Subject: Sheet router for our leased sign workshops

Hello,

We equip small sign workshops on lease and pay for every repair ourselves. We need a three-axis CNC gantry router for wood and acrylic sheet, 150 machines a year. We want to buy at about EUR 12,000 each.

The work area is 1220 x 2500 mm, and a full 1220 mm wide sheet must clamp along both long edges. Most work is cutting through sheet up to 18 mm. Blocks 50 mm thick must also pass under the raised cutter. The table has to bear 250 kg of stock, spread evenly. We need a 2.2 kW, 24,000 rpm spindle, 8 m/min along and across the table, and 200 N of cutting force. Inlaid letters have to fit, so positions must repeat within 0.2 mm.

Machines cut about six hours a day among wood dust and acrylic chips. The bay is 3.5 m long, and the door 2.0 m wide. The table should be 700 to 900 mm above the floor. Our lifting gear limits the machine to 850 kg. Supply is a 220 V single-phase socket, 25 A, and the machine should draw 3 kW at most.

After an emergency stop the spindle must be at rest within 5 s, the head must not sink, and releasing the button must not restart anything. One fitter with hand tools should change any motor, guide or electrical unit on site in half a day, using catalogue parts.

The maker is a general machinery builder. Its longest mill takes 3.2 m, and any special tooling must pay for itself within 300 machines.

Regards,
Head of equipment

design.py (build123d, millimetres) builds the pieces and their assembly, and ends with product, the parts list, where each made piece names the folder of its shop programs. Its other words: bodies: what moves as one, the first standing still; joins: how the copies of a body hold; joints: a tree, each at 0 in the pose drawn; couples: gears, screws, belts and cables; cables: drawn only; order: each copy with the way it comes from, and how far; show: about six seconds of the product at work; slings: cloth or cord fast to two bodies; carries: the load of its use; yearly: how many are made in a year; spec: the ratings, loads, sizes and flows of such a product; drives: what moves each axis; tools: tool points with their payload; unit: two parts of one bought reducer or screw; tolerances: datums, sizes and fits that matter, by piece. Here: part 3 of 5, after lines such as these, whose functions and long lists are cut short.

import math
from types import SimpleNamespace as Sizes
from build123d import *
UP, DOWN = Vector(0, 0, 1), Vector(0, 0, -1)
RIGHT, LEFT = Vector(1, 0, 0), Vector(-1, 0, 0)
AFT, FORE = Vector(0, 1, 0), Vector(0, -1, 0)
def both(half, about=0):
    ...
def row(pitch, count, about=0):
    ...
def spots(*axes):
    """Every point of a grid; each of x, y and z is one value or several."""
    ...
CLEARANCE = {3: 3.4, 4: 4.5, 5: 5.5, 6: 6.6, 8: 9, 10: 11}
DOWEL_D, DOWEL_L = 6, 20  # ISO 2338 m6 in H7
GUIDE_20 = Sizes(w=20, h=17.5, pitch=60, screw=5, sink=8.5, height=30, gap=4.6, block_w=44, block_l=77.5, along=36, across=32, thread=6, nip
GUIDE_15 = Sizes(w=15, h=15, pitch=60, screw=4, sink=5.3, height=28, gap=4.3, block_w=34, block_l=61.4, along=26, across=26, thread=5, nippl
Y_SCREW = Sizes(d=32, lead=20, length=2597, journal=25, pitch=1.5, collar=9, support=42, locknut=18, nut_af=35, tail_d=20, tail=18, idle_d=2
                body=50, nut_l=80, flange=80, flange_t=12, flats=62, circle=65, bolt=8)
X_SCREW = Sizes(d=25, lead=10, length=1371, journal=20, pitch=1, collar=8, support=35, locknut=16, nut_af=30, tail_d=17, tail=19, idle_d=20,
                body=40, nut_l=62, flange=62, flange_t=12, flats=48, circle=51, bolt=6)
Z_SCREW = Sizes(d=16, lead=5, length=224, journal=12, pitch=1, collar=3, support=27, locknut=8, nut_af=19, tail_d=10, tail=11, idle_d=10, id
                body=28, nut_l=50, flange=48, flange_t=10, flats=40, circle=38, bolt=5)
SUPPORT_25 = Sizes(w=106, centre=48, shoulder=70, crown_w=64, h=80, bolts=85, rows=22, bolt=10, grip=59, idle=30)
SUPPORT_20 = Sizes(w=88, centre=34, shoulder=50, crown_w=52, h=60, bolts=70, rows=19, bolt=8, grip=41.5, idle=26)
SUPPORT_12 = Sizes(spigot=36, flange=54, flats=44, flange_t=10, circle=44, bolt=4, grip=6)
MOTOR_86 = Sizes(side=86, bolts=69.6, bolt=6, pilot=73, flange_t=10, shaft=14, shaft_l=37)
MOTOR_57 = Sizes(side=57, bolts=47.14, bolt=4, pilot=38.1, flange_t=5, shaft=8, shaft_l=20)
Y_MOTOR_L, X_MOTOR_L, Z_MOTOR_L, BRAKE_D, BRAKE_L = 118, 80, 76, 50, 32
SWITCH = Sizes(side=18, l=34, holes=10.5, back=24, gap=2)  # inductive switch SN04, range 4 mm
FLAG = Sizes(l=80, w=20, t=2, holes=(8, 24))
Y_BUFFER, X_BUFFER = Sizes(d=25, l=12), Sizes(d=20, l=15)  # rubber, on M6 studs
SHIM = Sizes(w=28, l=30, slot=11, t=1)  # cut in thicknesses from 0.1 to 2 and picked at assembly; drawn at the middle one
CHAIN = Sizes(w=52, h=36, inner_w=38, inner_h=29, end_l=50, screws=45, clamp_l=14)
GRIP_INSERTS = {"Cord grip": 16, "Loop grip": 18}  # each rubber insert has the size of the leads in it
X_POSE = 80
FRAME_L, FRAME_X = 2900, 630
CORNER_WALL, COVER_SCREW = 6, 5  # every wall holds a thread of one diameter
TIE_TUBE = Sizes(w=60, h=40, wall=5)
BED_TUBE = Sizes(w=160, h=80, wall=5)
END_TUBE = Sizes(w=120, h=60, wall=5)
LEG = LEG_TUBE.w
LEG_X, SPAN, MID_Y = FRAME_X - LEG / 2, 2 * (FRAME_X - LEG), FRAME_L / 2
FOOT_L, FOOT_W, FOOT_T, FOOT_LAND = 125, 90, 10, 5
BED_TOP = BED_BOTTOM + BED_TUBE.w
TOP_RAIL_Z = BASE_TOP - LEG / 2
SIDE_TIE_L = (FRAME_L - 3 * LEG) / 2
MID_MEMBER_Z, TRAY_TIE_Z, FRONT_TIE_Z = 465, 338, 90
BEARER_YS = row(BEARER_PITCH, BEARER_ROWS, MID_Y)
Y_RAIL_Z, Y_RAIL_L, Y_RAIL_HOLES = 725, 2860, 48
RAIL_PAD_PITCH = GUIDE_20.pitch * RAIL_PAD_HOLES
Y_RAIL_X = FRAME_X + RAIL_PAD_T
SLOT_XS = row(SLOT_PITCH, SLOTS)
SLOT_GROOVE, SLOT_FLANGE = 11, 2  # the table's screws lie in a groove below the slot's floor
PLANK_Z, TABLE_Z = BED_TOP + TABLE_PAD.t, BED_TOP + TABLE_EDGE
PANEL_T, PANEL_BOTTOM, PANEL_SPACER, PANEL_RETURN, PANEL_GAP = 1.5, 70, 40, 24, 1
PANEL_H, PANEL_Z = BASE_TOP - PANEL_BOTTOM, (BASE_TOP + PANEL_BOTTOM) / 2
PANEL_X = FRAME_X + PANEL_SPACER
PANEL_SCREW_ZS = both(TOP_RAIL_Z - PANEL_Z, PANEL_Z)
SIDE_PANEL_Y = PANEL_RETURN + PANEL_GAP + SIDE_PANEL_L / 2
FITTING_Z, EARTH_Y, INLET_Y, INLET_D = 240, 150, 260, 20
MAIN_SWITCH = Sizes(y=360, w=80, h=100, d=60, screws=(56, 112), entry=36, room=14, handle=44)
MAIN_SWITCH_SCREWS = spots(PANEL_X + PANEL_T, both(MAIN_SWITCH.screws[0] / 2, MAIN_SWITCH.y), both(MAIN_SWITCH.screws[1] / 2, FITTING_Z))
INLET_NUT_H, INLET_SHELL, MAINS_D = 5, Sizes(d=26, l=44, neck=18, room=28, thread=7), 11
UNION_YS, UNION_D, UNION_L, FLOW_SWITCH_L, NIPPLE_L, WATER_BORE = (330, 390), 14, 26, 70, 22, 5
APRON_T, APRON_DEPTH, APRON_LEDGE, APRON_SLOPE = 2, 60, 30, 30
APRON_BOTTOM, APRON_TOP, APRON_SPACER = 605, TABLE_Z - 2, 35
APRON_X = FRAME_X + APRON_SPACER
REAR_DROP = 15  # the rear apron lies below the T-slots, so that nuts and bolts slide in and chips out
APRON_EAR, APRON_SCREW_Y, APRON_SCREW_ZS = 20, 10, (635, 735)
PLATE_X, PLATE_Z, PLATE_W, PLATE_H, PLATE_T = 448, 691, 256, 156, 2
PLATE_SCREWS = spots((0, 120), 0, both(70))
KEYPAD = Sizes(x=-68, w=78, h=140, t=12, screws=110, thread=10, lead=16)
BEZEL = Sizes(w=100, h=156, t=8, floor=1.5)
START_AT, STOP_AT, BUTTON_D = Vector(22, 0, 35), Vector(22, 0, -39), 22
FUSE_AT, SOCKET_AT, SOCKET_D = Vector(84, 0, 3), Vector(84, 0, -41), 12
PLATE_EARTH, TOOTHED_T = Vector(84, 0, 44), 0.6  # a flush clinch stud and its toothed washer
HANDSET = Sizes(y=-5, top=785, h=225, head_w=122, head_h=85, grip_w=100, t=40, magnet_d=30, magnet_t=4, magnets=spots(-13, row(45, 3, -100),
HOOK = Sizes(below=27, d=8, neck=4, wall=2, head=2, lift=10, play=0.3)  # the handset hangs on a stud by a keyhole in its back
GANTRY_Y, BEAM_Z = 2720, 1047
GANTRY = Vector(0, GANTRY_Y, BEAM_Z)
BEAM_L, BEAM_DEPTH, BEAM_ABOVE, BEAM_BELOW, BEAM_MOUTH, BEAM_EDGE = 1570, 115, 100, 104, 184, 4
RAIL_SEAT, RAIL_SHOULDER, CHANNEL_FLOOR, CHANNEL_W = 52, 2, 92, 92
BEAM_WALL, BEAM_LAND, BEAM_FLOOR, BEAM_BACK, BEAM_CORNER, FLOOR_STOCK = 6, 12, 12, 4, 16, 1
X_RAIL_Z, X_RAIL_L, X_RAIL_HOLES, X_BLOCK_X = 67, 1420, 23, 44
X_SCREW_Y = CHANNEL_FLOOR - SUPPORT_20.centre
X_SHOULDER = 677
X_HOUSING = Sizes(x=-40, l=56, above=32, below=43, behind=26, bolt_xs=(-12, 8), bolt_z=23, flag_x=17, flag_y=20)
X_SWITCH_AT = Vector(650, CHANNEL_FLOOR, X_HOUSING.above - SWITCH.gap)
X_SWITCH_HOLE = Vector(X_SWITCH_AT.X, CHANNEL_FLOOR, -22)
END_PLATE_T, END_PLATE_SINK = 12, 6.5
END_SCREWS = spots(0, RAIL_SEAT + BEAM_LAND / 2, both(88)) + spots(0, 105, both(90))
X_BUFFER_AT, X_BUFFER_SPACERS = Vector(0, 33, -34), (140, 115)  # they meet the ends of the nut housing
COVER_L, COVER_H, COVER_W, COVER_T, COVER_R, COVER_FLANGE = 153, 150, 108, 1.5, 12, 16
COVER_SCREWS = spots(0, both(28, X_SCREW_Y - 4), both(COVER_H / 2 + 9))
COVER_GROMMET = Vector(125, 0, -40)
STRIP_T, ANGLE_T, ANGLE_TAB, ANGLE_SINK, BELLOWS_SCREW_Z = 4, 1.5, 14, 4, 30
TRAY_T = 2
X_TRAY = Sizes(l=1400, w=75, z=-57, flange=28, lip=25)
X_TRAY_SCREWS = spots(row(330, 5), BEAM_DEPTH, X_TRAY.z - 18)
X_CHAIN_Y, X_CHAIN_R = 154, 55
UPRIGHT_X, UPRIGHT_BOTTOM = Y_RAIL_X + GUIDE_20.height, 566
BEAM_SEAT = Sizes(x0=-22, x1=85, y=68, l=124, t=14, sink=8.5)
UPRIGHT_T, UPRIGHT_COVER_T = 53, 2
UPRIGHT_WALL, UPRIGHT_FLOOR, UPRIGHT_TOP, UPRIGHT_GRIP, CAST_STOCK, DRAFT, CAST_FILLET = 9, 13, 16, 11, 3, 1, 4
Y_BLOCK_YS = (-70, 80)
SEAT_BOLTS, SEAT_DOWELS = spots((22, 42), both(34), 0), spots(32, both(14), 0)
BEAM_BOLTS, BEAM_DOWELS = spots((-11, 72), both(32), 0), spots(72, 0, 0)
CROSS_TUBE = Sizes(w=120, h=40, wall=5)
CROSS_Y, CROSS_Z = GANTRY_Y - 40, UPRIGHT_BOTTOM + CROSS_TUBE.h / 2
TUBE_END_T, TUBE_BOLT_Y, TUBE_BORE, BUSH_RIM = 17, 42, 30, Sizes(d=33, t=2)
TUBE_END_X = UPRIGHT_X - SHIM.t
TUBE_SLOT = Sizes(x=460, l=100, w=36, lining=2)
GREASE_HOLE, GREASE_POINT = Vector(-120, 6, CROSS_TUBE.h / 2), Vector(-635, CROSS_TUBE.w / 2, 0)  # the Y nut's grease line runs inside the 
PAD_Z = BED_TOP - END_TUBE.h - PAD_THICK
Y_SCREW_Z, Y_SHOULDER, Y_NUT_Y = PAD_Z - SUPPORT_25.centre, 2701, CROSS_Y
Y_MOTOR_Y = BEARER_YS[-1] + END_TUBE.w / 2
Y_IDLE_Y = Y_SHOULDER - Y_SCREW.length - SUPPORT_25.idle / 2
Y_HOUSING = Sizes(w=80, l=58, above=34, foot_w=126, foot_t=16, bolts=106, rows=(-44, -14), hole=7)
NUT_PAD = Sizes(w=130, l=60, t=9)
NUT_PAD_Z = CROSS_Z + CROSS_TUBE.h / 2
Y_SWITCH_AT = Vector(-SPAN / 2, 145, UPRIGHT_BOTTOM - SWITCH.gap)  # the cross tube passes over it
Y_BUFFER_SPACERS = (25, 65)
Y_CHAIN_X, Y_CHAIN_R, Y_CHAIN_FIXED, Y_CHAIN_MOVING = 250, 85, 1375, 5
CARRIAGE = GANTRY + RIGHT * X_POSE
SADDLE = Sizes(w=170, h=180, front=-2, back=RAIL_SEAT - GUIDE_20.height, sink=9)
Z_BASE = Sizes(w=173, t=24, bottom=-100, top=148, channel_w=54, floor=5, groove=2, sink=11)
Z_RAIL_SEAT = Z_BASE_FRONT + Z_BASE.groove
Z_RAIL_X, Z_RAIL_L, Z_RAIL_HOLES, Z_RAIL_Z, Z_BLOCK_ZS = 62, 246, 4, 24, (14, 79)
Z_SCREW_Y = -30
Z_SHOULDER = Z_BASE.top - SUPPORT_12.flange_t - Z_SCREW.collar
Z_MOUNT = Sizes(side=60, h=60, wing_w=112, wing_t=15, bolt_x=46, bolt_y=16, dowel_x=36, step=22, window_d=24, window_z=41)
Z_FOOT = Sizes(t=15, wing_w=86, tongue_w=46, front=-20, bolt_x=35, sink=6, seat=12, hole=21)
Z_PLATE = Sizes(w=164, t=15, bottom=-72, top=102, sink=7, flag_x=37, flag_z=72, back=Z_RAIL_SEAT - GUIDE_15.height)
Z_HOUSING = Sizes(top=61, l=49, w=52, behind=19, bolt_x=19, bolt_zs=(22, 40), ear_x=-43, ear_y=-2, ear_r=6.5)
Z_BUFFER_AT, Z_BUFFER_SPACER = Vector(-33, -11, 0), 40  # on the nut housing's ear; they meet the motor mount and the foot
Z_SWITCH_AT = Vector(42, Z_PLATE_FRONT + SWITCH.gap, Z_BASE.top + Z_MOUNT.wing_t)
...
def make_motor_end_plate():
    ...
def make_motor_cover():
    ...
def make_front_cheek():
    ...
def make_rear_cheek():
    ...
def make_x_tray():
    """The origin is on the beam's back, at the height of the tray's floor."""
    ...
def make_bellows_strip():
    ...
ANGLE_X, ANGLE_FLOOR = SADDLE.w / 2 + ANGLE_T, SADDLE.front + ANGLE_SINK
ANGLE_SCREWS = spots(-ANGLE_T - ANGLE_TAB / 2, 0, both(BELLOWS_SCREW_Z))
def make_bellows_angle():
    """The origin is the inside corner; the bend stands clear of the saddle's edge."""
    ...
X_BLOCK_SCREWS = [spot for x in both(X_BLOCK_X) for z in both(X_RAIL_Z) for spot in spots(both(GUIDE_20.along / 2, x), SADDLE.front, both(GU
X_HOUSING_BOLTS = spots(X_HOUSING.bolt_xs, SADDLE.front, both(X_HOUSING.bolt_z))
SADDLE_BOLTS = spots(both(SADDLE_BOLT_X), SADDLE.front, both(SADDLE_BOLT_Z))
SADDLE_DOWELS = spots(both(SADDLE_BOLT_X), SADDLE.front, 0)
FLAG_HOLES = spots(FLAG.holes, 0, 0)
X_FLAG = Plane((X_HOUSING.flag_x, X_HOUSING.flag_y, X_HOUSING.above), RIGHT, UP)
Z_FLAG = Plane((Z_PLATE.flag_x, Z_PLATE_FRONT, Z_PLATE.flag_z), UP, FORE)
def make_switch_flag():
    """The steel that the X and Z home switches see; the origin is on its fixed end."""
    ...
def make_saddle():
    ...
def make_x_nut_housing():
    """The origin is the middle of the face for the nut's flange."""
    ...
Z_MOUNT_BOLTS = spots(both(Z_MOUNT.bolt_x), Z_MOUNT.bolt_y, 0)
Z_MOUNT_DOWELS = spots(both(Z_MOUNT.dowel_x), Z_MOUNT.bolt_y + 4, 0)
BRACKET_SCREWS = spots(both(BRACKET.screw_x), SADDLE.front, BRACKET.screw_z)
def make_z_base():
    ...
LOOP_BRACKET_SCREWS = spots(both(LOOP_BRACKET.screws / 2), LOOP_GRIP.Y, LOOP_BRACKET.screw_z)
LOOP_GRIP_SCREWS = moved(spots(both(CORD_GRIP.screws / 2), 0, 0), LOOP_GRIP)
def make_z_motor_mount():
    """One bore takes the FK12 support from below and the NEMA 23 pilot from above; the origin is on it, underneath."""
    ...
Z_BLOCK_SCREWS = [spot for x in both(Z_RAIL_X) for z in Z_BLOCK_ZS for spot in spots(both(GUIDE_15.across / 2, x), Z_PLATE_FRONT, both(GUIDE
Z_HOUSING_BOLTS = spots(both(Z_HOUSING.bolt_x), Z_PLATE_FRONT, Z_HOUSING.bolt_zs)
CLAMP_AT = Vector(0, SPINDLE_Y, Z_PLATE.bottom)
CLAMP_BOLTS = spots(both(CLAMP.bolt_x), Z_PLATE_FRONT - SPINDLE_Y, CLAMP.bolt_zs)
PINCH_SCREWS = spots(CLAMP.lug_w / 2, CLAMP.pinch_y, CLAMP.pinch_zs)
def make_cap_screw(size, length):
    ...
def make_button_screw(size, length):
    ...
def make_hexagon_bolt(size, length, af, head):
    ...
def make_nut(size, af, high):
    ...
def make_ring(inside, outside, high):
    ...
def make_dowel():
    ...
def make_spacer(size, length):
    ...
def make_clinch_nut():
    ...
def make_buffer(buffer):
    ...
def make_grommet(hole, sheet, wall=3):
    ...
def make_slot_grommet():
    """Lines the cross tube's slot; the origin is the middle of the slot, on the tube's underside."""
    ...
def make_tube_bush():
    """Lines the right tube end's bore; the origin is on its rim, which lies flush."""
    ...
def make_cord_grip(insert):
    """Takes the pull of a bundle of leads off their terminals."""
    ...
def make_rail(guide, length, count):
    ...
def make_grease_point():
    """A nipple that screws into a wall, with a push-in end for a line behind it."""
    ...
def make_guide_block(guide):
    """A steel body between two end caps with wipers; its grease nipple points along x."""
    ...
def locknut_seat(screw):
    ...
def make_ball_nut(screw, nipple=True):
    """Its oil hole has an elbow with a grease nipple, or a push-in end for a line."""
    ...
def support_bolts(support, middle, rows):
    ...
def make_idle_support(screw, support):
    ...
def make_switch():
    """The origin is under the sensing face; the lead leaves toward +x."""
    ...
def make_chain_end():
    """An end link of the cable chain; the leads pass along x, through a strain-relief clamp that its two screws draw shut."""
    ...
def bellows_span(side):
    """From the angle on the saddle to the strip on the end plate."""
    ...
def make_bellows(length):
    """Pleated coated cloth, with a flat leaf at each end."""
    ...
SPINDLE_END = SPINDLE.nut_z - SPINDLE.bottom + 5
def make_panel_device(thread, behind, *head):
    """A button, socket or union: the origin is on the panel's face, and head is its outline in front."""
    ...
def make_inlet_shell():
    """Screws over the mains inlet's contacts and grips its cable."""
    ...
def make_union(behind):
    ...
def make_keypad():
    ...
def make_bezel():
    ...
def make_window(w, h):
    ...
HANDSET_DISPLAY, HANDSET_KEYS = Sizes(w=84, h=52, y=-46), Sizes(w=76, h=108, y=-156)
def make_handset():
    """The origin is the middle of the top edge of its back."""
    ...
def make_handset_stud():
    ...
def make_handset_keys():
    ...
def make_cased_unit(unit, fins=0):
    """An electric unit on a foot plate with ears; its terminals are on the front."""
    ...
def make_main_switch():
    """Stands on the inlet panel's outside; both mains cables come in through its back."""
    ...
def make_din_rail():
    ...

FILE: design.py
def make_din_unit(unit):
    """Its foot snaps behind the rail's lips; the origin is on their face."""
    with BuildPart() as case:
        block(both(unit.w / 2), both(unit.h / 2), (-3, unit.d))
        block(both(unit.w / 2), both(DIN_RAIL.w / 2), (-DIN_RAIL.t, 0), Mode.SUBTRACT)
        block(both(unit.w / 2), both(DIN_RAIL.w / 2 - 0.6), (-3, 0), Mode.SUBTRACT)
    return case.part


def make_filter(thick):
    with BuildPart() as frame:
        prism(Plane.XY, oblong(FAN.side, FAN.side, 6), 0, thick)
        rod(FAN.hole, 0, thick - 3, Mode.SUBTRACT)
        for y in row(10, 9):
            prism(Plane.XY, slot(2 * math.sqrt(52**2 - y**2), 6, at=[(0, y)]), thick - 3, thick, Mode.SUBTRACT)
        holes(spots(both(FAN.screws / 2), both(FAN.screws / 2), 0), UP, CLEARANCE[4], thick)
    return frame.part


def make_fan():
    """A filter frame with the fan's hub; it blows toward -z."""
    with BuildPart() as fan:
        add(make_filter(FAN.t))
        rod(44, 4, FAN.t - 3)
    return fan.part


def make_gasket():
    """Stuck round the inside of the lid; drawn at its free thickness, so that the box's rim sinks into it."""
    with BuildPart() as gasket:
        prism(Plane.XZ, oblong(LID.w, LID.h, 3), -GASKET.t, 0)
        block(both(LID.w / 2 - GASKET.w), (0, GASKET.t), both(LID.h / 2 - GASKET.w), Mode.SUBTRACT)
        holes(LID.screws, AFT, CLEARANCE[5], GASKET.t)
    return gasket.part


# ================================================================ Where the copies stand
def driven(places, into, origin=Location()):
    """Screws with their heads on the spots, or washers, nuts and spacers that stand there."""
    origins = origin if isinstance(origin, list) else [origin]
    return [base * facing(place, -into) for base in origins for place in places]


def along(place, *distances):
    return [place * Pos(0, 0, sum(distances))]


HALF_TURN = Pos(0, FRAME_L, 0) * Rot(0, 0, 180)  # takes the front right of the base to the rear left
FRONT_RIGHT, FRONT_LEFT = Pos(LEG_X, LEG / 2, 0), Pos(-LEG_X, LEG / 2, 0)
CORNERS = [FRONT_RIGHT, FRONT_LEFT, HALF_TURN * FRONT_RIGHT, HALF_TURN * FRONT_LEFT]
LEG_YS = (LEG / 2, MID_Y, FRAME_L - LEG / 2)


def opposite(place):
    return [place, HALF_TURN * place]


def quarters(x, y, z):
    """Right front, left front, right rear and left rear, each turned to face out and to point to the middle."""
    return [Pos(x, y, z), Pos(-x, y, z) * Rot(0, 180, 0), Pos(x, FRAME_L - y, z) * Rot(180, 0, 0), Pos(-x, FRAME_L - y, z) * Rot(0, 0, 180)]


SIDE_PANELS = quarters(PANEL_X, SIDE_PANEL_Y, PANEL_Z)
END_PANELS = opposite(Pos(0, 0, PANEL_Z))
APRONS = [Pos(0, 0, APRON_BOTTOM), HALF_TURN * Pos(0, 0, APRON_BOTTOM - REAR_DROP)]
APRON_SPOTS = spots(FRAME_X, (APRON_SCREW_Y, FRAME_L - APRON_SCREW_Y), APRON_SCREW_ZS)
SIDE_PANEL_WASHERS = driven(moved(SIDE_PANEL_SCREWS, RIGHT * PANEL_T), LEFT, [SIDE_PANELS[k] for k in (0, 2, 1, 3)])
END_PANEL_WASHERS = driven(moved(END_PANEL_SCREWS, FORE * PANEL_T), AFT, END_PANELS)
APRON_WASHERS = driven(moved(APRON_SPOTS, RIGHT * (APRON_SPACER + APRON_T)), LEFT, opposite(Location()))
FRAME_EARTH_WASHER = driven([FRAME_EARTH], FORE, Pos(0, LEG / 2, TOP_RAIL_Z))
BOX_EARTH_WASHER = driven([BOX_EARTH], AFT, Pos(BOX))
PLATE = Pos(PLATE_X, -APRON_DEPTH, PLATE_Z)
BEZEL_PLACE = PLATE * facing(Vector(KEYPAD.x, -PLATE_T, 0), FORE, RIGHT)
KEYPAD_PLACE = BEZEL_PLACE * Pos(0, 0, BEZEL.floor)
HANDSET_PLACE = facing(Vector(APRON_X + APRON_T + HANDSET.magnet_t, HANDSET.y, HANDSET.top), RIGHT, AFT)
EARTH_STUD = facing(Vector(PANEL_X, EARTH_Y, FITTING_Z), LEFT)
PLATE_STUD = PLATE * facing(PLATE_EARTH + FORE * PLATE_T, AFT)
INLET = facing(Vector(PANEL_X + PANEL_T, INLET_Y, FITTING_Z), RIGHT)
MAIN_SWITCH_PLACE = facing(Vector(PANEL_X + PANEL_T, MAIN_SWITCH.y, FITTING_Z), RIGHT, AFT)
UNIONS = [facing(Vector(-PANEL_X - PANEL_T, y, FITTING_Z), LEFT) for y in UNION_YS]

Y_RAILS = [facing(Vector(side * Y_RAIL_X, MID_Y, Y_RAIL_Z), RIGHT * side, AFT) for side in (1, -1)]
Y_AXIS = facing(Vector(0, Y_SHOULDER, Y_SCREW_Z), AFT, RIGHT)
Y_NUT = facing(Vector(0, Y_NUT_Y, Y_SCREW_Z), FORE, LEFT)
Y_MOTOR = facing(Vector(0, Y_MOTOR_Y, Y_SCREW_Z), AFT, RIGHT)
Y_SWITCH = facing(Y_SWITCH_AT, RIGHT, DOWN)
Y_BUFFERS = [[facing(Vector(x, y, CROSS_Z), way) for x in both(LEG_X)] for y, way in ((LEG, AFT), (FRAME_L - LEG, FORE))]
TUBE = Pos(0, CROSS_Y, CROSS_Z)
TUBE_ENDS = [TUBE * Rot(0, 0, turn) * Pos(TUBE_END_X, 0, 0) for turn in (0, 180)]
GREASE_PLACE = TUBE * facing(GREASE_POINT, AFT)
NUT_PAD_PLACE = Pos(0, Y_NUT_Y, NUT_PAD_Z)
UPRIGHTS = [Pos(side * UPRIGHT_X, GANTRY_Y, UPRIGHT_BOTTOM) for side in (1, -1)]
BEAM_SEATS = [upright * Pos(UPRIGHT_HEAD) * Rot(0, 0, turn) for upright, turn in zip(UPRIGHTS, (0, 180))]

BEAM = Pos(GANTRY)
X_RAILS = [BEAM * facing(Vector(0, RAIL_SEAT, z), FORE, RIGHT) for z in both(X_RAIL_Z)]
X_AXIS = BEAM * facing(Vector(X_SHOULDER, X_SCREW_Y, 0), RIGHT, UP)
X_MOTOR = BEAM * facing(Vector(BEAM_L / 2 + END_PLATE_T, X_SCREW_Y, 0), RIGHT, DOWN)
X_SWITCH = BEAM * facing(X_SWITCH_AT, FORE, DOWN)
X_BUFFERS = [BEAM * facing(X_BUFFER_AT + RIGHT * (side * BEAM_L / 2), LEFT * side) for side in (1, -1)]
BEAM_ENDS = [BEAM * Pos(BEAM_L / 2, 0, 0), BEAM * Pos(-BEAM_L / 2, 0, 0) * Rot(0, 180, 0)]
COVER = BEAM * Pos(BEAM_L / 2 + END_PLATE_T, 0, 0)
REAR_CHEEK = COVER * Pos(0, X_SCREW_Y + COVER_W / 2 - COVER_T, 0)

HEAD = Pos(CARRIAGE)
X_NUT = HEAD * facing(Vector(X_HOUSING.x, X_SCREW_Y, 0), RIGHT, UP)
X_FLAG_PLACE, Z_FLAG_PLACE = Pos(X_NUT.position) * Location(X_FLAG), HEAD * Location(Z_FLAG)
ANGLES = [HEAD * Pos(ANGLE_X, ANGLE_FLOOR, 0), HEAD * Pos(-ANGLE_X, ANGLE_FLOOR, 0) * Rot(0, 180, 0)]
Z_RAILS = [HEAD * facing(Vector(x, Z_RAIL_SEAT, Z_RAIL_Z), FORE, UP) for x in both(Z_RAIL_X)]
Z_AXIS = HEAD * Pos(0, Z_SCREW_Y, Z_SHOULDER)
Z_NUT = HEAD * facing(Vector(0, Z_SCREW_Y, Z_HOUSING.top), DOWN, RIGHT)
MOUNT = HEAD * Pos(0, Z_SCREW_Y, Z_BASE.top)
Z_MOTOR = MOUNT * Pos(0, 0, Z_MOUNT.h) * Rot(0, 0, 90)
Z_STOP = Z_NUT.position + Z_BUFFER_AT
Z_FOOT_PLACE = HEAD * Pos(0, Z_SCREW_Y, Z_BASE.bottom)
Z_SWITCH = HEAD * facing(Z_SWITCH_AT, UP, AFT)
SPINDLE_PLACE = HEAD * Pos(0, SPINDLE_Y, SPINDLE.bottom) * Rot(0, 0, -90)
SPINDLE_EARTH_WASHER = driven([CLAMP_EARTH], DOWN, HEAD * Pos(CLAMP_AT))
TOOL_TIP = CARRIAGE + Vector(0, SPINDLE_Y, SPINDLE.nut_z - CUTTER_OUT)

Y_CHAIN_ENDS = [facing(Vector(Y_CHAIN_X, Y_CHAIN_FIXED, TRAY_Z), UP, AFT), facing(Vector(Y_CHAIN_X, CROSS_Y + Y_CHAIN_MOVING, UPRIGHT_BOTTOM), DOWN, AFT)]
X_CHAIN_ENDS = [BEAM * Pos(0, X_CHAIN_Y, X_TRAY.z), HEAD * facing(Vector(0, X_CHAIN_Y, X_CHAIN_TOP), DOWN, RIGHT)]
CHAIN_FEET = spots(0, both(CHAIN.screws / 2), 0)
CHAIN_SCREWS = moved(CHAIN_FEET, UP * CHAIN.h)
SWITCH_SCREWS = spots(SWITCH.back, both(SWITCH.holes / 2), SWITCH.side)

WALL = facing(BOX, FORE, RIGHT)  # the control box's back: x across, y up, z out
BOARD_PLACE = WALL * Pos(BOARD.x, BOARD.z, BOARD.standoff - BOX_T)
LID_PLACE = Pos(BOX + BOX_RIM + FORE * GASKET.squeezed)


def on_wall(unit):
    return [WALL * Pos(x, z, 0) for x, z in unit.at]


def on_din_rail(unit):
    return [WALL * Pos(unit.x, DIN_RAIL.at[0][1], DIN_RAIL.h)]


def on_plate(spot):
    return [PLATE * facing(spot + FORE * PLATE_T, FORE)]


def behind(places, sheet):
    """Nuts on the far side of a sheet."""
    return [place * facing(DOWN * sheet, DOWN) for place in places]


def on_washers(washers):
    return [place * Pos(0, 0, TOOTHED_T) for place in washers]


def shims(bolts):
    """One round each bolt, lying flat, with its slot toward the machine's middle."""
    return [facing(bolt, UP, RIGHT * math.copysign(1, bolt.X)) for bolt in bolts]


def runners(rails, middles):
    """Two blocks on each rail, their grease nipples pointing away from each other."""
    return [rail * Pos(x, 0, 0) * Rot(0, 0, turn) for rail in rails for x, turn in zip(middles, (180, 0))]


def rail_screws(guide, count, rails):
    return driven(spots(row(guide.pitch, count), 0, guide.h - guide.sink), DOWN, rails)


def nut_screws(screw, nut):
    return driven(moved(flange_spots(screw), DOWN * screw.flange_t), UP, nut)


def motor_screws(motor, place):
    return driven(moved(motor_spots(motor), UP * motor.flange_t), DOWN, place)


def support_screws(screw, support, axis):
    return driven(support_bolts(support, screw.collar + screw.support / 2, support.rows) + support_bolts(support, -screw.length - support.idle / 2, 0), FORE, axis)


def on_uprights(places, into, lift=0):
    """Screws of the right upright, then their mirror images in the left."""
    return [base * facing(Vector(side * p.X, p.Y, p.Z), Vector(-side * into.X, 0, -into.Z)) for base, side in zip(UPRIGHTS, (1, -1)) for p in moved(places, into * -lift)]


def screw_parts(name, screw, axis, motor):
    """What turns with a ball screw, its fixed support, and the two parts of its motor."""
    return {f"{name} screw": [axis], f"{name} fixed support": [axis], f"{name} fixed rings": [axis], f"{name} locknut": along(axis, locknut_seat(screw)),
            f"{name} idle ring": along(axis, -screw.length - screw.idle_l), f"{name} coupling": along(axis, locknut_seat(screw), screw.locknut, 1),
            f"{name} motor": [motor], f"{name} rotor": [motor]}


FRAME_PLACES = {
    "Foot": [Pos(side * LEG_X, y, 0) * Rot(0, 0, 90 - 90 * side) for side in (1, -1) for y in LEG_YS],
    "Corner leg": [corner * Pos(0, 0, FOOT_T) for corner in CORNERS],
    "Middle leg": opposite(Pos(LEG_X, MID_Y, FOOT_T)),
    "Top rail": opposite(Pos(LEG_X, MID_Y, TOP_RAIL_Z)),
    "Side tie": quarters(FRAME_X - TIE_TUBE.h / 2, LEG + SIDE_TIE_L / 2, PANEL_SCREW_ZS[0]),
    "Cross member": opposite(Pos(0, LEG / 2, TOP_RAIL_Z)) + [Pos(0, MID_Y, MID_MEMBER_Z)],
    "Cross tie": [Pos(0, TIE_TUBE.w / 2, FRONT_TIE_Z), Pos(0, MID_Y, TRAY_TIE_Z), HALF_TURN * Pos(0, TIE_TUBE.w / 2, TRAY_TIE_Z)],
    "Bed beam": opposite(Pos(LEG_X, MID_Y, BED_TOP - BED_TUBE.w / 2)),
    "End beam": [Pos(0, y, BED_TOP - END_TUBE.h / 2) for y in (BEARER_YS[0], BEARER_YS[-1])],
    "Bearer": [Pos(0, y, BED_TOP - TIE_TUBE.w / 2) for y in BEARER_YS[1:-1]],
    "Rail pad": [side * Pos(FRAME_X, y, Y_RAIL_Z) for side in opposite(Location()) for y in row(RAIL_PAD_PITCH, 2, MID_Y)],
    "Drive pad": [Pos(0, BEARER_YS[-1], PAD_Z)],
    "Idle pad": [Pos(0, Y_IDLE_Y, PAD_Z + SHIM.t)],
    "Support shim": shims(spots(both(SUPPORT_25.bolts / 2), Y_IDLE_Y, PAD_Z)),
    "Table pad": [Pos(0, y, BED_TOP) for y in BEARER_YS],
    "Plank": [Pos(x, MID_Y, PLANK_Z) for x in SLOT_XS[:-1]],
    "Left edge strip": [Pos(SLOT_XS[0], MID_Y, PLANK_Z)],
    "Right edge strip": [Pos(SLOT_XS[-1], MID_Y, PLANK_Z)],
    "Table screw": driven(spots(SLOT_XS, BEARER_YS, PLANK_Z + 2 * SLOT_FLANGE), DOWN),
    "Inlet panel": SIDE_PANELS[:1],
    "Water panel": SIDE_PANELS[1:2],
    "Side panel": SIDE_PANELS[2:],
    "End panel": END_PANELS,
    "Panel spacer": driven(moved(SIDE_PANEL_SCREWS, LEFT * PANEL_SPACER), LEFT, [SIDE_PANELS[k] for k in (0, 2, 1, 3)]),
    "Side panel washer": SIDE_PANEL_WASHERS,
    "Side panel screw": on_washers(SIDE_PANEL_WASHERS),
    "End panel washer": END_PANEL_WASHERS,
    "End panel screw": on_washers(END_PANEL_WASHERS),
    "Front apron": APRONS[:1],
    "Rear apron": APRONS[1:],
    **{name: [apron * Pos(x, 0, 0) for x in (APRON_X, -APRON_X - APRON_T)] for name, apron in zip(("Apron end", "Rear apron end"), APRONS)},
    "Apron spacer": driven(APRON_SPOTS, LEFT, opposite(Location())),
    "Apron washer": APRON_WASHERS,
    "Apron screw": on_washers(APRON_WASHERS),
    "Switch plate": [PLATE],

    "Switch plate screw": driven(moved(PLATE_SCREWS, FORE * PLATE_T), AFT, PLATE),
    "Switch plate nut": driven(moved(PLATE_SCREWS, AFT * APRON_T), FORE, PLATE),
    "Keypad bezel": [BEZEL_PLACE],
    "Keypad": [KEYPAD_PLACE],
    "Keypad display": [KEYPAD_PLACE * Pos(0, 36, KEYPAD.t)],
    "Keypad screw": driven(moved(KEYPAD_SCREWS, AFT * APRON_T), FORE, PLATE),
    "Start button": on_plate(START_AT),
    "Stop button": on_plate(STOP_AT),
    "Button nut": behind(on_plate(START_AT) + on_plate(STOP_AT), PLATE_T),
    "Fuse holder": on_plate(FUSE_AT),
    "Probe socket": on_plate(SOCKET_AT),
    "Socket nut": behind(on_plate(FUSE_AT) + on_plate(SOCKET_AT), PLATE_T),
    "Handset": [HANDSET_PLACE],
    "Handset display": [HANDSET_PLACE * Pos(0, HANDSET_DISPLAY.y, HANDSET.t)],
    "Handset keys": [HANDSET_PLACE * Pos(0, HANDSET_KEYS.y, HANDSET.t)],
    "Handset magnet": [HANDSET_PLACE * facing(spot, DOWN) for spot in HANDSET.magnets],
    "Handset stud": [HANDSET_PLACE * Pos(0, -HOOK.below, -HANDSET.magnet_t)],
    "Earth stud": [EARTH_STUD],
    "Earth washer": behind([EARTH_STUD], PANEL_T),
    "Earth nut": behind([EARTH_STUD], PANEL_T + TOOTHED_T),
    "Plate stud": [PLATE_STUD],
    "Plate washer": along(PLATE_STUD, PLATE_T),
    "Plate nut": along(PLATE_STUD, PLATE_T, TOOTHED_T),
    "Mains inlet": [INLET],
    "Inlet nut": behind([INLET], PANEL_T),
    "Inlet shell": behind([INLET], PANEL_T + INLET_NUT_H),
    "Main switch": [MAIN_SWITCH_PLACE],
    "Main switch screw": driven(moved(MAIN_SWITCH_SCREWS, RIGHT * EAR_T), LEFT),
    "Main switch nut": driven(moved(MAIN_SWITCH_SCREWS, LEFT * PANEL_T), RIGHT),
    "Switch grommet": [MAIN_SWITCH_PLACE * facing(Vector(), DOWN)],
    "Water union": UNIONS[:1],
    "Flow switch": UNIONS[1:],
    "Union nut": behind(UNIONS, PANEL_T),
    "Y rail": Y_RAILS,
    "Y rail screw": rail_screws(GUIDE_20, Y_RAIL_HOLES, Y_RAILS),
    "Y idle support": along(Y_AXIS, -Y_SCREW.length),
    "Y support bolt": support_screws(Y_SCREW, SUPPORT_25, Y_AXIS),
    "Y motor bracket": [Pos(Y_MOTOR.position)],
    "Y bracket bolt": driven(Y_BRACKET_BOLTS, UP, Pos(Y_MOTOR.position)),
    "Y motor screw": motor_screws(MOTOR_86, Y_MOTOR),
    "Y switch": [Y_SWITCH],
    "Y switch screw": driven(SWITCH_SCREWS, DOWN, Y_SWITCH),
    "Short buffer spacer": Y_BUFFERS[0],
    "Long buffer spacer": Y_BUFFERS[1],
    "Y buffer": [place * Pos(0, 0, length) for places, length in zip(Y_BUFFERS, Y_BUFFER_SPACERS) for place in places],
    "Y front tray": [Pos(Y_TRAY_AT)],
    "Y rear tray": [Pos(Y_TRAY_AT)],
    "Y tray screw": driven(Y_TRAY_SCREWS, DOWN, Pos(Y_TRAY_AT)),
    "Tray tab screw": driven(moved(TRAY_TAB_SCREWS, AFT * TRAY_T), FORE, Pos(Y_TRAY_AT)),
    "Y chain anchor": Y_CHAIN_ENDS[:1],
    "Y anchor screw": driven(CHAIN_SCREWS, DOWN, Y_CHAIN_ENDS[0]),
    "Control box": [Pos(BOX)],
    "Box bracket": [Pos(corner) for corner in BOX_BRACKETS],
    "Box screw": driven(moved(BOX_BRACKETS, Vector(0, BOX_T, BOX_BRACKET.slot_z)), FORE) + driven(BOX_BOTTOM_SCREWS, DOWN, Pos(BOX)),
    "Box top screw": driven(moved(BOX_TOP_SCREWS, UP * BOX_T), DOWN, Pos(BOX)),
    "Box top nut": driven(moved(BOX_TOP_SCREWS, DOWN * BOX_T), UP, Pos(BOX)),
    "Box lid": [LID_PLACE],
    "Lid gasket": [LID_PLACE],
    "Lid screw": driven(moved(LID.screws, FORE * LID.t), AFT, LID_PLACE),
    "Lid nut": driven(moved(LID.screws, BOX_RIM + AFT * BOX_T), FORE, Pos(BOX)),
    **{name: on_wall(unit) for name, unit in WALL_UNITS.items()},
    "Unit screw": driven(moved(BOX_UNIT_SCREWS, FORE * EAR_T) + moved(ear_spots(DIN_RAIL), FORE * DIN_RAIL.t), AFT, Pos(BOX)) + on_washers(BOX_EARTH_WASHER),
    "Box earth washer": BOX_EARTH_WASHER,
    "Frame earth washer": FRAME_EARTH_WASHER,
    "Frame earth screw": on_washers(FRAME_EARTH_WASHER),
    "Unit nut": driven(moved(BOX_WALL_SCREWS, AFT * BOX_T), FORE, Pos(BOX)),
    "Fan nut": driven(moved(EXIT_SCREWS, LEFT * BOX_T), RIGHT, Pos(BOX)) + driven(moved(FAN_SCREWS, RIGHT * BOX_T), LEFT, Pos(BOX)),
    "Tray tab nut": driven(moved(TRAY_TAB_SCREWS, FORE * BOX_T), AFT, Pos(Y_TRAY_AT)),
    "Y anchor nut": behind(driven(CHAIN_FEET, DOWN, Y_CHAIN_ENDS[0]), TRAY_T),
    "Hose grommet": driven(HOSE_HOLES, LEFT, Pos(Y_TRAY_AT)),
    "DIN rail": on_wall(DIN_RAIL),
    **{name: on_din_rail(unit) for name, unit in DIN_UNITS.items()},
    "Standoff": driven(moved(BOARD_SCREWS, AFT * BOX_T), AFT, Pos(BOX)),
    "Interface board": [BOARD_PLACE],
    "Board screw": driven(spots(both(BOARD.screws[0] / 2), both(BOARD.screws[1] / 2), BOARD.t), DOWN, BOARD_PLACE),
    "Exit filter": [facing(BOX + EXIT_AT, RIGHT, AFT)],
    "Filter screw": driven(moved(EXIT_SCREWS, RIGHT * EXIT_FILTER.t), LEFT, Pos(BOX)),
    "Fan": [facing(BOX + FAN_AT, LEFT, AFT)],
    "Fan screw": driven(moved(FAN_SCREWS, LEFT * FAN.t), RIGHT, Pos(BOX)),
    "Tray grommet": [facing(BOX + TRAY_HOLE, AFT)],
    "Top grommet": [facing(BOX + TOP_HOLE, DOWN)],
    "Cord grip": [Pos(CORD_GRIP.x, LEG, TOP_RAIL_Z + CORD_GRIP.z)],
    "Cord grip screw": driven(moved(CORD_GRIP_SCREWS, AFT * CORD_GRIP.d), FORE, Pos(0, LEG / 2, TOP_RAIL_Z)),
    "Mains grommet": [facing(BOX + MAINS_HOLE, AFT)],
}

GANTRY_PLACES = {
    "Y block": runners(Y_RAILS, [GANTRY_Y + y - MID_Y for y in Y_BLOCK_YS]),
    "Y nut": [Y_NUT],
    "Y nut screw": nut_screws(Y_SCREW, Y_NUT),
    "Y nut housing": [Pos(Y_NUT.position)],
    "Y housing bolt": driven(moved(Y_HOUSING_BOLTS, UP * (NUT_PAD.t + SHIM.t + Y_HOUSING.foot_t)), DOWN, NUT_PAD_PLACE),
    "Housing shim": shims(moved(Y_HOUSING_BOLTS, NUT_PAD_PLACE.position + UP * NUT_PAD.t)),
    "Nut pad": [NUT_PAD_PLACE],
    "Cross tube": [TUBE],
    "Tube end": TUBE_ENDS,
    "Tube shim": [end * facing(AFT * y, RIGHT, DOWN) for end in TUBE_ENDS for y in both(TUBE_BOLT_Y)],
    "Tube bush": [TUBE_ENDS[0] * facing(Vector(), RIGHT)],
    "Slot grommet": [TUBE * Pos(TUBE_SLOT.x, 0, -CROSS_TUBE.h / 2)],
    "Grease grommet": [TUBE * facing(GREASE_HOLE, DOWN)],
    "Grease point": [GREASE_PLACE],
    "Y chain driver": Y_CHAIN_ENDS[1:],
    "Y driver screw": driven(CHAIN_SCREWS, DOWN, Y_CHAIN_ENDS[1]),
    "Right upright": UPRIGHTS[:1],
    "Left upright": UPRIGHTS[1:],
    "Y block screw": on_uprights(Y_BLOCK_SCREWS, LEFT, UPRIGHT_GRIP),
    "Tube bolt": on_uprights(TUBE_BOLTS, LEFT, UPRIGHT_GRIP),
    "Beam seat": BEAM_SEATS,
    "Seat bolt": driven(moved(SEAT_BOLTS, UP * (BEAM_SEAT.t - BEAM_SEAT.sink)), DOWN, BEAM_SEATS),
    "Seat dowel": driven(moved(SEAT_DOWELS, DOWN * (DOWEL_L / 2)), DOWN, BEAM_SEATS),
    "Beam bolt": driven(BEAM_BOLTS, UP, BEAM_SEATS),
    "Beam dowel": driven(moved(BEAM_DOWELS, UP * (BEAM_SEAT.t - DOWEL_L / 2)), DOWN, BEAM_SEATS[0]),
    "Upright cover": [UPRIGHTS[0] * Pos(UPRIGHT_T, 0, 0), UPRIGHTS[1] * Pos(-UPRIGHT_T - UPRIGHT_COVER_T, 0, 0)],
    "Upright cover screw": on_uprights(upright_cover_screws(), LEFT, UPRIGHT_COVER_T),
    "Beam": [BEAM],
    "X rail": X_RAILS,
    "X rail screw": rail_screws(GUIDE_20, X_RAIL_HOLES, X_RAILS),
    "X idle support": along(X_AXIS, -X_SCREW.length),
    "X support bolt": support_screws(X_SCREW, SUPPORT_20, X_AXIS),
    "X switch": [X_SWITCH],
    "X switch screw": driven(SWITCH_SCREWS, DOWN, X_SWITCH),
    "Motor end plate": [BEAM * Pos(BEAM_L / 2, 0, 0)],
    "Idle end plate": [BEAM * Pos(-BEAM_L / 2, 0, 0)],
    "End plate screw": driven(moved(END_SCREWS, RIGHT * (END_PLATE_T - END_PLATE_SINK)), LEFT, BEAM_ENDS),
    "Right buffer spacer": X_BUFFERS[:1],
    "Left buffer spacer": X_BUFFERS[1:],
    "X buffer": [place * Pos(0, 0, length) for place, length in zip(X_BUFFERS, X_BUFFER_SPACERS)],
    "Beam grommet": [BEAM * facing(Vector(X_SWITCH_HOLE.X, BEAM_DEPTH, X_SWITCH_HOLE.Z), FORE)],
    "X motor screw": motor_screws(MOTOR_86, X_MOTOR),
    "Motor cover": [COVER],
    "Front cheek": [COVER * Pos(0, X_SCREW_Y - COVER_W / 2, 0)],
    "Rear cheek": [REAR_CHEEK],
    "Cheek grommet": [REAR_CHEEK * facing(COVER_GROMMET, AFT)],
    "Motor cover screw": driven(moved(COVER_SCREWS, RIGHT * COVER_T), LEFT, COVER),
    "Bellows strip": [end * Pos(-STRIP_T, 0, 0) for end in BEAM_ENDS],
    "Strip screw": driven(moved(STRIP_SCREWS, RIGHT * (END_PLATE_T - STRIP_T)), LEFT, BEAM_ENDS),
    "Right bellows": [HEAD * Pos(ANGLE_X + ANGLE_T, 0, 0)],
    "Left bellows": [BEAM * Pos(STRIP_T - BEAM_L / 2, 0, 0)],
    "X tray": [BEAM * Pos(0, BEAM_DEPTH, X_TRAY.z)],
    "X tray screw": driven(moved(X_TRAY_SCREWS, AFT * TRAY_T), FORE, BEAM),
    "X chain anchor": X_CHAIN_ENDS[:1],
    "X anchor screw": driven(CHAIN_SCREWS, DOWN, X_CHAIN_ENDS[0]),
    "X anchor nut": behind(driven(CHAIN_FEET, DOWN, X_CHAIN_ENDS[0]), TRAY_T),
}

CARRIAGE_PLACES = {
    "X block": runners(X_RAILS, both(X_BLOCK_X, X_POSE)),
    "X nut": [X_NUT],
    "X nut screw": nut_screws(X_SCREW, X_NUT),
    "X nut housing": [Pos(X_NUT.position)],
    "X switch flag": [X_FLAG_PLACE],
    "X flag screw": driven(moved(FLAG_HOLES, UP * FLAG.t), DOWN, X_FLAG_PLACE),
    "Saddle": [HEAD],
    "X block screw": driven(moved(X_BLOCK_SCREWS, AFT * SADDLE.sink), AFT, HEAD),
    "X housing bolt": driven(moved(X_HOUSING_BOLTS, AFT * SADDLE.sink), AFT, HEAD),
    "Bellows angle": ANGLES,
    "Angle screw": driven(moved(ANGLE_SCREWS, FORE * ANGLE_T), AFT, ANGLES),
    "Saddle dowel": driven(moved(SADDLE_DOWELS, AFT * (DOWEL_L / 2)), AFT, HEAD),
    "Z base": [HEAD],
    "Z base bolt": driven(moved(SADDLE_BOLTS, FORE * (Z_BASE.t - Z_BASE.sink)), AFT, HEAD),
    "Z rail": Z_RAILS,
    "Z rail screw": rail_screws(GUIDE_15, Z_RAIL_HOLES, Z_RAILS),
    "Z motor mount": [MOUNT],
    "Z mount bolt": driven(moved(Z_MOUNT_BOLTS, UP * Z_MOUNT.wing_t), DOWN, MOUNT),
    "Z mount dowel": driven(moved(Z_MOUNT_DOWELS, DOWN * 8), DOWN, MOUNT),
    "Z support screw": driven(moved(support_spots(), DOWN * SUPPORT_12.grip), UP, MOUNT),
    "Z motor screw": motor_screws(MOTOR_57, Z_MOTOR),
    "Z brake": along(Z_MOTOR, Z_MOTOR_L),
    "Z foot": [Z_FOOT_PLACE],
    "Z idle bearing": along(Z_FOOT_PLACE, Z_FOOT.t - Z_FOOT.seat),
    "Z foot screw": driven(spots(both(Z_FOOT.bolt_x), Z_FOOT.front + Z_FOOT.sink, Z_FOOT.t / 2), AFT, Z_FOOT_PLACE),
    "Z switch": [Z_SWITCH],
    "Z switch screw": driven(SWITCH_SCREWS, DOWN, Z_SWITCH),
    "Loop bracket": [HEAD],
    "Loop bracket screw": driven(moved(LOOP_BRACKET_SCREWS, AFT * LOOP_BRACKET.t), FORE, HEAD),
    "Loop grip": [HEAD * Pos(LOOP_GRIP) * Rot(0, 0, 180)],
    "Loop grip screw": driven(moved(LOOP_GRIP_SCREWS, FORE * CORD_GRIP.d), AFT, HEAD),
    "Loop grip nut": driven(moved(LOOP_GRIP_SCREWS, AFT * LOOP_BRACKET.t), FORE, HEAD),
    "Chain bracket": [HEAD],
    "Chain bracket screw": driven(moved(BRACKET_SCREWS, AFT * BRACKET.t), FORE, HEAD),
    "X chain driver": X_CHAIN_ENDS[1:],
    "X driver screw": driven(CHAIN_SCREWS, DOWN, X_CHAIN_ENDS[1]),
    "X driver nut": behind(driven(CHAIN_FEET, DOWN, X_CHAIN_ENDS[1]), BRACKET.t),
    "Hood front": [HEAD * Pos(0, HOOD.front, 0)],
    "Hood side": [HEAD * Pos(x, 0, 0) for x in both(HOOD.w / 2 - HOOD.t / 2)[::-1]],
    "Hood roof": [HEAD],
    "Hood screw": [place for side in (1, -1) for place in driven(spots(side * HOOD.w / 2, HOOD_SCREW_Y, HOOD_SCREW_ZS), LEFT * side, HEAD)],
}

SLIDE_PLACES = {
    "Z block": runners(Z_RAILS, [z - Z_RAIL_Z for z in Z_BLOCK_ZS]),
    "Z nut": [Z_NUT],
    "Z nut screw": nut_screws(Z_SCREW, Z_NUT),
    "Z nut housing": [Pos(Z_NUT.position)],
    "Z buffer spacer": [Pos(Z_STOP)],
    "Z buffer": [Pos(Z_STOP + UP * Z_BUFFER_SPACER), facing(Z_STOP + DOWN * Z_HOUSING.l, DOWN)],
    "Z plate": [HEAD],
    "Z block screw": driven(moved(Z_BLOCK_SCREWS, AFT * Z_PLATE.sink), AFT, HEAD),
    "Z housing bolt": driven(moved(Z_HOUSING_BOLTS, AFT * Z_PLATE.sink), AFT, HEAD),
    "Z switch flag": [Z_FLAG_PLACE],
    "Z flag screw": driven(moved(FLAG_HOLES, UP * FLAG.t), DOWN, Z_FLAG_PLACE),
    "Spindle clamp": [HEAD * Pos(CLAMP_AT)],
    "Clamp bolt": driven(moved(CLAMP_BOLTS, FORE * CLAMP.foot_t), AFT, HEAD * Pos(CLAMP_AT)),
    "Pinch screw": driven(PINCH_SCREWS, LEFT, HEAD * Pos(CLAMP_AT)),
    "Spindle earth washer": SPINDLE_EARTH_WASHER,
    "Spindle earth screw": on_washers(SPINDLE_EARTH_WASHER),
    "Spindle": [SPINDLE_PLACE],
}

SPINDLE_PLACES = {"Spindle shaft": [SPINDLE_PLACE], "Collet": along(SPINDLE_PLACE, SPINDLE_END), "Collet nut": along(SPINDLE_PLACE, SPINDLE_END), "Cutter": [Pos(TOOL_TIP)]}

PLACES = {**FRAME_PLACES, **GANTRY_PLACES, **CARRIAGE_PLACES, **SLIDE_PLACES, **SPINDLE_PLACES,
          **screw_parts("Y", Y_SCREW, Y_AXIS, Y_MOTOR), **screw_parts("X", X_SCREW, X_AXIS, X_MOTOR), **screw_parts("Z", Z_SCREW, Z_AXIS, Z_MOTOR)}

# Thread and length of each screw. Those of the guides, drives, gantry and head go in with medium-strength thread locker
CAP_SCREWS = {
    "Y rail screw": (5, 16), "Y support bolt": (10, 70), "Y bracket bolt": (8, 30), "Y motor screw": (6, 20), "Y switch screw": (3, 25), "Y anchor screw": (4, 40),
    "Y nut screw": (8, 25), "Y housing bolt": (6, 25), "Y driver screw": (4, 40), "Y block screw": (5, 16), "Tube bolt": (10, 25), "Beam bolt": (8, 25),
    "Seat bolt": (8, 20),
    "X rail screw": (5, 20), "X support bolt": (8, 55), "X switch screw": (3, 25), "End plate screw": (6, 20), "X motor screw": (6, 20), "Strip screw": (4, 12),
    "X anchor screw": (4, 40), "X nut screw": (6, 25), "X block screw": (5, 20), "X housing bolt": (6, 25), "Z base bolt": (8, 30), "Z rail screw": (4, 20),
    "Z mount bolt": (6, 25), "Z support screw": (4, 16), "Z motor screw": (4, 16), "Z foot screw": (5, 30), "Z switch screw": (3, 25), "Chain bracket screw": (5, 12),
    "X driver screw": (4, 40), "Z nut screw": (5, 20), "Z block screw": (4, 12), "Z housing bolt": (5, 16), "Clamp bolt": (8, 30), "Pinch screw": (6, 30),
    "Unit screw": (4, 8), "Main switch screw": (4, 8), "Board screw": (3, 6), "Fan screw": (4, 45), "Filter screw": (4, 25), "Cord grip screw": (4, 45), "Loop grip screw": (4, 45),
}
BUTTON_SCREWS = {
    "Table screw": (5, 16), "Side panel screw": (5, 10), "End panel screw": (5, 10), "Apron screw": (5, 10), "Switch plate screw": (4, 8), "Keypad screw": (4, 12),
    "Y tray screw": (5, 10), "Tray tab screw": (4, 8), "Box screw": (5, 10), "Upright cover screw": (4, 10), "Motor cover screw": (4, 10), "X tray screw": (5, 10),
    "Angle screw": (4, 8), "Frame earth screw": (5, 10), "X flag screw": (4, 8), "Z flag screw": (4, 8), "Hood screw": (4, 10),
    "Box top screw": (4, 8), "Lid screw": (4, 10), "Loop bracket screw": (5, 10), "Spindle earth screw": (5, 10),
}


def put(name, piece=None):
    if piece is None:
        piece = make_cap_screw(*CAP_SCREWS[name]) if name in CAP_SCREWS else make_button_screw(*BUTTON_SCREWS[name])
    return [place * piece for place in PLACES[name]]


if __name__ == "__main__":
    assembly = Compound(children=[
        *put("Foot", make_foot()),  # Foot
        *put("Corner leg", make_corner_leg()),  # Corner leg
        *put("Middle leg", make_middle_leg()),  # Middle leg
        *put("Top rail", make_top_rail()),  # Top rail
        *put("Side tie", make_side_tie()),  # Side tie
        *put("Cross member", make_cross_member()),  # Cross member
        *put("Cross tie", make_cross_tie()),  # Cross tie
        *put("Bed beam", make_bed_beam()),  # Bed beam
        *put("End beam", make_end_beam()),  # End beam
        *put("Bearer", make_bearer()),  # Bearer
        *put("Rail pad", make_rail_pad()),  # Rail pad
        *put("Drive pad", make_drive_pad()),  # Drive pad
        *put("Idle pad", make_idle_pad()),  # Idle pad
        *put("Support shim", make_shim()),  # Support shim
        *put("Table pad", make_table_pad()),  # Table pad
        *put("Plank", make_plank()),  # Plank
        *put("Left edge strip", make_left_edge_strip()),  # Left edge strip
        *put("Right edge strip", make_right_edge_strip()),  # Right edge strip
        *put("Table screw"),  # Table screw
        *put("Inlet panel", make_inlet_panel()),  # Inlet panel
        *put("Water panel", make_water_panel()),  # Water panel
        *put("Side panel", make_side_panel()),  # Side panel
        *put("End panel", make_end_panel()),  # End panel
        *put("Panel spacer", make_spacer(COVER_SCREW, PANEL_SPACER)),  # Panel spacer
        *put("Side panel washer", make_ring(5.3, 10, TOOTHED_T)),  # Side panel washer
        *put("Side panel screw"),  # Side panel screw
        *put("End panel washer", make_ring(5.3, 10, TOOTHED_T)),  # End panel washer
        *put("End panel screw"),  # End panel screw
        *put("Front apron", make_front_apron()),  # Front apron
        *put("Rear apron", make_rear_apron()),  # Rear apron
        *put("Apron end", make_apron_end()),  # Apron end
        *put("Rear apron end", make_rear_apron_end()),  # Rear apron end
        *put("Apron spacer", make_spacer(COVER_SCREW, APRON_SPACER)),  # Apron spacer
        *put("Apron washer", make_ring(5.3, 10, TOOTHED_T)),  # Apron washer
        *put("Apron screw"),  # Apron screw
        *put("Switch plate", make_switch_plate()),  # Switch plate
        *put("Switch plate screw"),  # Switch plate screw
        *put("Switch plate nut", make_clinch_nut()),  # Switch plate nut
        *put("Keypad bezel", make_bezel()),  # Keypad bezel
        *put("Keypad", make_keypad()),  # Keypad
        *put("Keypad display", make_window(56, 32)),  # Keypad display
        *put("Keypad screw"),  # Keypad screw
        *put("Start button", make_panel_device(BUTTON_D, 45, (30, 0), (30, 8), (24, 8), (24, 12))),  # Start button
        *put("Stop button", make_panel_device(BUTTON_D, 45, (30, 0), (30, 8), (20, 8), (20, 16), (40, 18), (40, 25), (32, 30))),  # Stop button
        *put("Button nut", make_nut(BUTTON_D, 27, 5)),  # Button nut
        *put("Fuse holder", make_panel_device(SOCKET_D, 32, (16, 0), (16, 3), (13, 3), (13, 10))),  # Fuse holder
        *put("Probe socket", make_panel_device(SOCKET_D, 20, (16, 0), (16, 2), (12, 2), (12, 8), (9, 8), (9, 2))),  # Probe socket
        *put("Socket nut", make_nut(SOCKET_D, 15, 3)),  # Socket nut
        *put("Handset", make_handset()),  # Handset
        *put("Handset display", make_window(HANDSET_DISPLAY.w, HANDSET_DISPLAY.h)),  # Handset display
        *put("Handset keys", make_handset_keys()),  # Handset keys
        *put("Handset magnet", turned((HANDSET.magnet_d, 0), (HANDSET.magnet_d, HANDSET.magnet_t))),  # Handset magnet
        *put("Handset stud", make_handset_stud()),  # Handset stud
        *put("Earth stud", make_hexagon_bolt(6, 16, 10, 4)),  # Earth stud
        *put("Earth washer", make_ring(6.4, 11, TOOTHED_T)),  # Earth washer
        *put("Earth nut", make_nut(6, 10, 5.2)),  # Earth nut
        *put("Plate stud", turned((4, 0), (4, 11.5), (3.1, 12))),  # Plate stud
        *put("Plate washer", make_ring(4.3, 8, TOOTHED_T)),  # Plate washer
        *put("Plate nut", make_nut(4, 7, 3.2)),  # Plate nut
        *put("Mains inlet", make_panel_device(INLET_D, 26, (28, 0), (28, 5), (24, 5), (24, 34), (19, 34), (19, 12))),  # Mains inlet
        *put("Inlet nut", make_nut(INLET_D, 25, INLET_NUT_H)),  # Inlet nut
        *put("Inlet shell", make_inlet_shell()),  # Inlet shell
        *put("Main switch", make_main_switch()),  # Main switch
        *put("Main switch screw"),  # Main switch screw
        *put("Main switch nut", make_clinch_nut()),  # Main switch nut
        *put("Switch grommet", make_grommet(TOP_GROMMET, PANEL_T)),  # Switch grommet
        *put("Water union", make_union(UNION_L)),  # Water union
        *put("Flow switch", make_union(FLOW_SWITCH_L)),  # Flow switch
        *put("Union nut", make_nut(UNION_D, 18, 4)),  # Union nut
        *put("Y rail", make_rail(GUIDE_20, Y_RAIL_L, Y_RAIL_HOLES)),  # Y rail
        *put("Y rail screw"),  # Y rail screw
        *put("Y idle support", make_idle_support(Y_SCREW, SUPPORT_25)),  # Y idle support
        *put("Y support bolt"),  # Y support bolt
        *put("Y motor bracket", make_y_motor_bracket()),  # Y motor bracket
        *put("Y bracket bolt"),  # Y bracket bolt
        *put("Y motor screw"),  # Y motor screw
        *put("Y switch", make_switch()),  # Y switch
        *put("Y switch screw"),  # Y switch screw
        *put("Short buffer spacer", make_spacer(6, Y_BUFFER_SPACERS[0])),  # Short buffer spacer
        *put("Long buffer spacer", make_spacer(6, Y_BUFFER_SPACERS[1])),  # Long buffer spacer
        *put("Y buffer", make_buffer(Y_BUFFER)),  # Y buffer
        *put("Y front tray", make_y_front_tray()),  # Y front tray
        *put("Y rear tray", make_y_rear_tray()),  # Y rear tray
        *put("Y tray screw"),  # Y tray screw

        *put("Tray tab screw"),  # Tray tab screw
        *put("Y chain anchor", make_chain_end()),  # Y chain anchor
        *put("Y anchor screw"),  # Y anchor screw
        *put("Control box", make_control_box()),  # Control box
        *put("Box bracket", make_box_bracket()),  # Box bracket
        *put("Box screw"),  # Box screw
        *put("Box top screw"),  # Box top screw
        *put("Box top nut", make_clinch_nut()),  # Box top nut
        *put("Box lid", make_box_lid()),  # Box lid
        *put("Lid gasket", make_gasket()),  # Lid gasket
        *put("Lid screw"),  # Lid screw
        *put("Lid nut", make_clinch_nut()),  # Lid nut
        *put("Inverter", make_cased_unit(INVERTER, 12)),  # Inverter
        *put("Braking resistor", make_cased_unit(RESISTOR)),  # Braking resistor
        *put("Stepper driver", make_cased_unit(DRIVER, 4)),  # Stepper driver
        *put("Motor supply", make_cased_unit(MOTOR_SUPPLY)),  # Motor supply
        *put("Mains filter", make_cased_unit(MAINS_FILTER)),  # Mains filter
        *put("Unit screw"),  # Unit screw
        *put("Box earth washer", make_ring(4.3, 8, TOOTHED_T)),  # Box earth washer
        *put("Frame earth washer", make_ring(5.3, 10, TOOTHED_T)),  # Frame earth washer
        *put("Frame earth screw"),  # Frame earth screw
        *put("Unit nut", make_clinch_nut()),  # Unit nut
        *put("Fan nut", make_clinch_nut()),  # Fan nut
        *put("Tray tab nut", make_clinch_nut()),  # Tray tab nut
        *put("Y anchor nut", make_clinch_nut()),  # Y anchor nut
        *put("Hose grommet", make_grommet(SMALL_GROMMET, TRAY_T)),  # Hose grommet
        *put("DIN rail", make_din_rail()),  # DIN rail
        *put("Terminal block", make_din_unit(TERMINALS)),  # Terminal block
        *put("Control supply", make_din_unit(CONTROL_SUPPLY)),  # Control supply
        *put("Safety relay", make_din_unit(SAFETY_RELAY)),  # Safety relay
        *put("Axis contactor", make_din_unit(AXIS_CONTACTOR)),  # Axis contactor
        *put("Branch breaker", make_din_unit(BRANCH_BREAKER)),  # Branch breaker
        *put("Contactor", make_din_unit(CONTACTOR)),  # Contactor
        *put("Breaker", make_din_unit(BREAKER)),  # Breaker
        *put("Standoff", make_ring(3, BOARD.standoff_d, BOARD.standoff)),  # Standoff
        *put("Interface board", make_interface_board()),  # Interface board
        *put("Board screw"),  # Board screw
        *put("Fan", make_fan()),  # Fan
        *put("Fan screw"),  # Fan screw
        *put("Exit filter", make_filter(EXIT_FILTER.t)),  # Exit filter
        *put("Filter screw"),  # Filter screw
        *put("Tray grommet", make_grommet(TRAY_GROMMET, BOX_T)),  # Tray grommet
        *put("Top grommet", make_grommet(TOP_GROMMET, BOX_T)),  # Top grommet
        *put("Cord grip", make_cord_grip(GRIP_INSERTS["Cord grip"])),  # Cord grip
        *put("Cord grip screw"),  # Cord grip screw
        *put("Mains grommet", make_grommet(MAINS_GROMMET, BOX_T, MAINS_GROMMET_WALL)),  # Mains grommet
        *put("Y block", make_guide_block(GUIDE_20)),  # Y block
        *put("Y nut", make_ball_nut(Y_SCREW, nipple=False)),  # Y nut
        *put("Y nut screw"),  # Y nut screw
        *put("Y nut housing", make_y_nut_housing()),  # Y nut housing
        *put("Y housing bolt"),  # Y housing bolt
        *put("Housing shim", make_shim()),  # Housing shim
        *put("Nut pad", make_nut_pad()),  # Nut pad
        *put("Cross tube", make_cross_tube()),  # Cross tube
        *put("Tube end", make_tube_end()),  # Tube end
        *put("Tube shim", make_shim()),  # Tube shim
        *put("Tube bush", make_tube_bush()),  # Tube bush
        *put("Slot grommet", make_slot_grommet()),  # Slot grommet
        *put("Grease grommet", make_grommet(SMALL_GROMMET, CROSS_TUBE.wall)),  # Grease grommet
        *put("Grease point", make_grease_point()),  # Grease point
        *put("Y chain driver", make_chain_end()),  # Y chain driver
        *put("Y driver screw"),  # Y driver screw
        *put("Right upright", make_right_upright()),  # Right upright
        *put("Left upright", make_left_upright()),  # Left upright
        *put("Y block screw"),  # Y block screw
        *put("Tube bolt"),  # Tube bolt
        *put("Beam seat", make_beam_seat()),  # Beam seat
        *put("Seat bolt"),  # Seat bolt
        *put("Seat dowel", make_dowel()),  # Seat dowel
        *put("Beam bolt"),  # Beam bolt
        *put("Beam dowel", make_dowel()),  # Beam dowel
        *put("Upright cover", make_upright_cover()),  # Upright cover
        *put("Upright cover screw"),  # Upright cover screw
        *put("Beam", make_beam()),  # Beam
        *put("X rail", make_rail(GUIDE_20, X_RAIL_L, X_RAIL_HOLES)),  # X rail
        *put("X rail screw"),  # X rail screw
        *put("X idle support", make_idle_support(X_SCREW, SUPPORT_20)),  # X idle support
        *put("X support bolt"),  # X support bolt
        *put("X switch", make_switch()),  # X switch
        *put("X switch screw"),  # X switch screw
        *put("Motor end plate", make_motor_end_plate()),  # Motor end plate
        *put("Idle end plate", make_idle_end_plate()),  # Idle end plate
        *put("End plate screw"),  # End plate screw
        *put("Right buffer spacer", make_spacer(6, X_BUFFER_SPACERS[0])),  # Right buffer spacer
        *put("Left buffer spacer", make_spacer(6, X_BUFFER_SPACERS[1])),  # Left buffer spacer
        *put("X buffer", make_buffer(X_BUFFER)),  # X buffer
        *put("Beam grommet", make_grommet(SMALL_GROMMET, BEAM_BACK)),  # Beam grommet
        *put("X motor screw"),  # X motor screw
        *put("Motor cover", make_motor_cover()),  # Motor cover
        *put("Front cheek", make_front_cheek()),  # Front cheek
        *put("Rear cheek", make_rear_cheek()),  # Rear cheek
        *put("Cheek grommet", make_grommet(SMALL_GROMMET, COVER_T)),  # Cheek grommet
        *put("Motor cover screw"),  # Motor cover screw
        *put("Bellows strip", make_bellows_strip()),  # Bellows strip
        *put("Strip screw"),  # Strip screw
        *put("Right bellows", make_bellows(bellows_span(1))),  # Right bellows
        *put("Left bellows", make_bellows(bellows_span(-1))),  # Left bellows
        *put("X tray", make_x_tray()),  # X tray
        *put("X tray screw"),  # X tray screw
        *put("X chain anchor", make_chain_end()),  # X chain anchor
        *put("X anchor screw"),  # X anchor screw
        *put("X anchor nut", make_clinch_nut()),  # X anchor nut
        *put("X block", make_guide_block(GUIDE_20)),  # X block
        *put("X nut", make_ball_nut(X_SCREW)),  # X nut
        *put("X nut screw"),  # X nut screw
        *put("X nut housing", make_x_nut_housing()),  # X nut housing
        *put("X switch flag", make_switch_flag()),  # X switch flag
        *put("X flag screw"),  # X flag screw
        *put("Saddle", make_saddle()),  # Saddle
        *put("X block screw"),  # X block screw
        *put("X housing bolt"),  # X housing bolt
        *put("Bellows angle", make_bellows_angle()),  # Bellows angle
        *put("Angle screw"),  # Angle screw
        *put("Saddle dowel", make_dowel()),  # Saddle dowel
        *put("Z base", make_z_base()),  # Z base
        *put("Z base bolt"),  # Z base bolt
        *put("Z rail", make_rail(GUIDE_15, Z_RAIL_L, Z_RAIL_HOLES)),  # Z rail
        *put("Z rail screw"),  # Z rail screw
        *put("Z motor mount", make_z_motor_mount()),  # Z motor mount
        *put("Z mount bolt"),  # Z mount bolt
        *put("Z mount dowel", make_dowel()),  # Z mount dowel
        *put("Z support screw"),  # Z support screw
        *put("Z motor screw"),  # Z motor screw
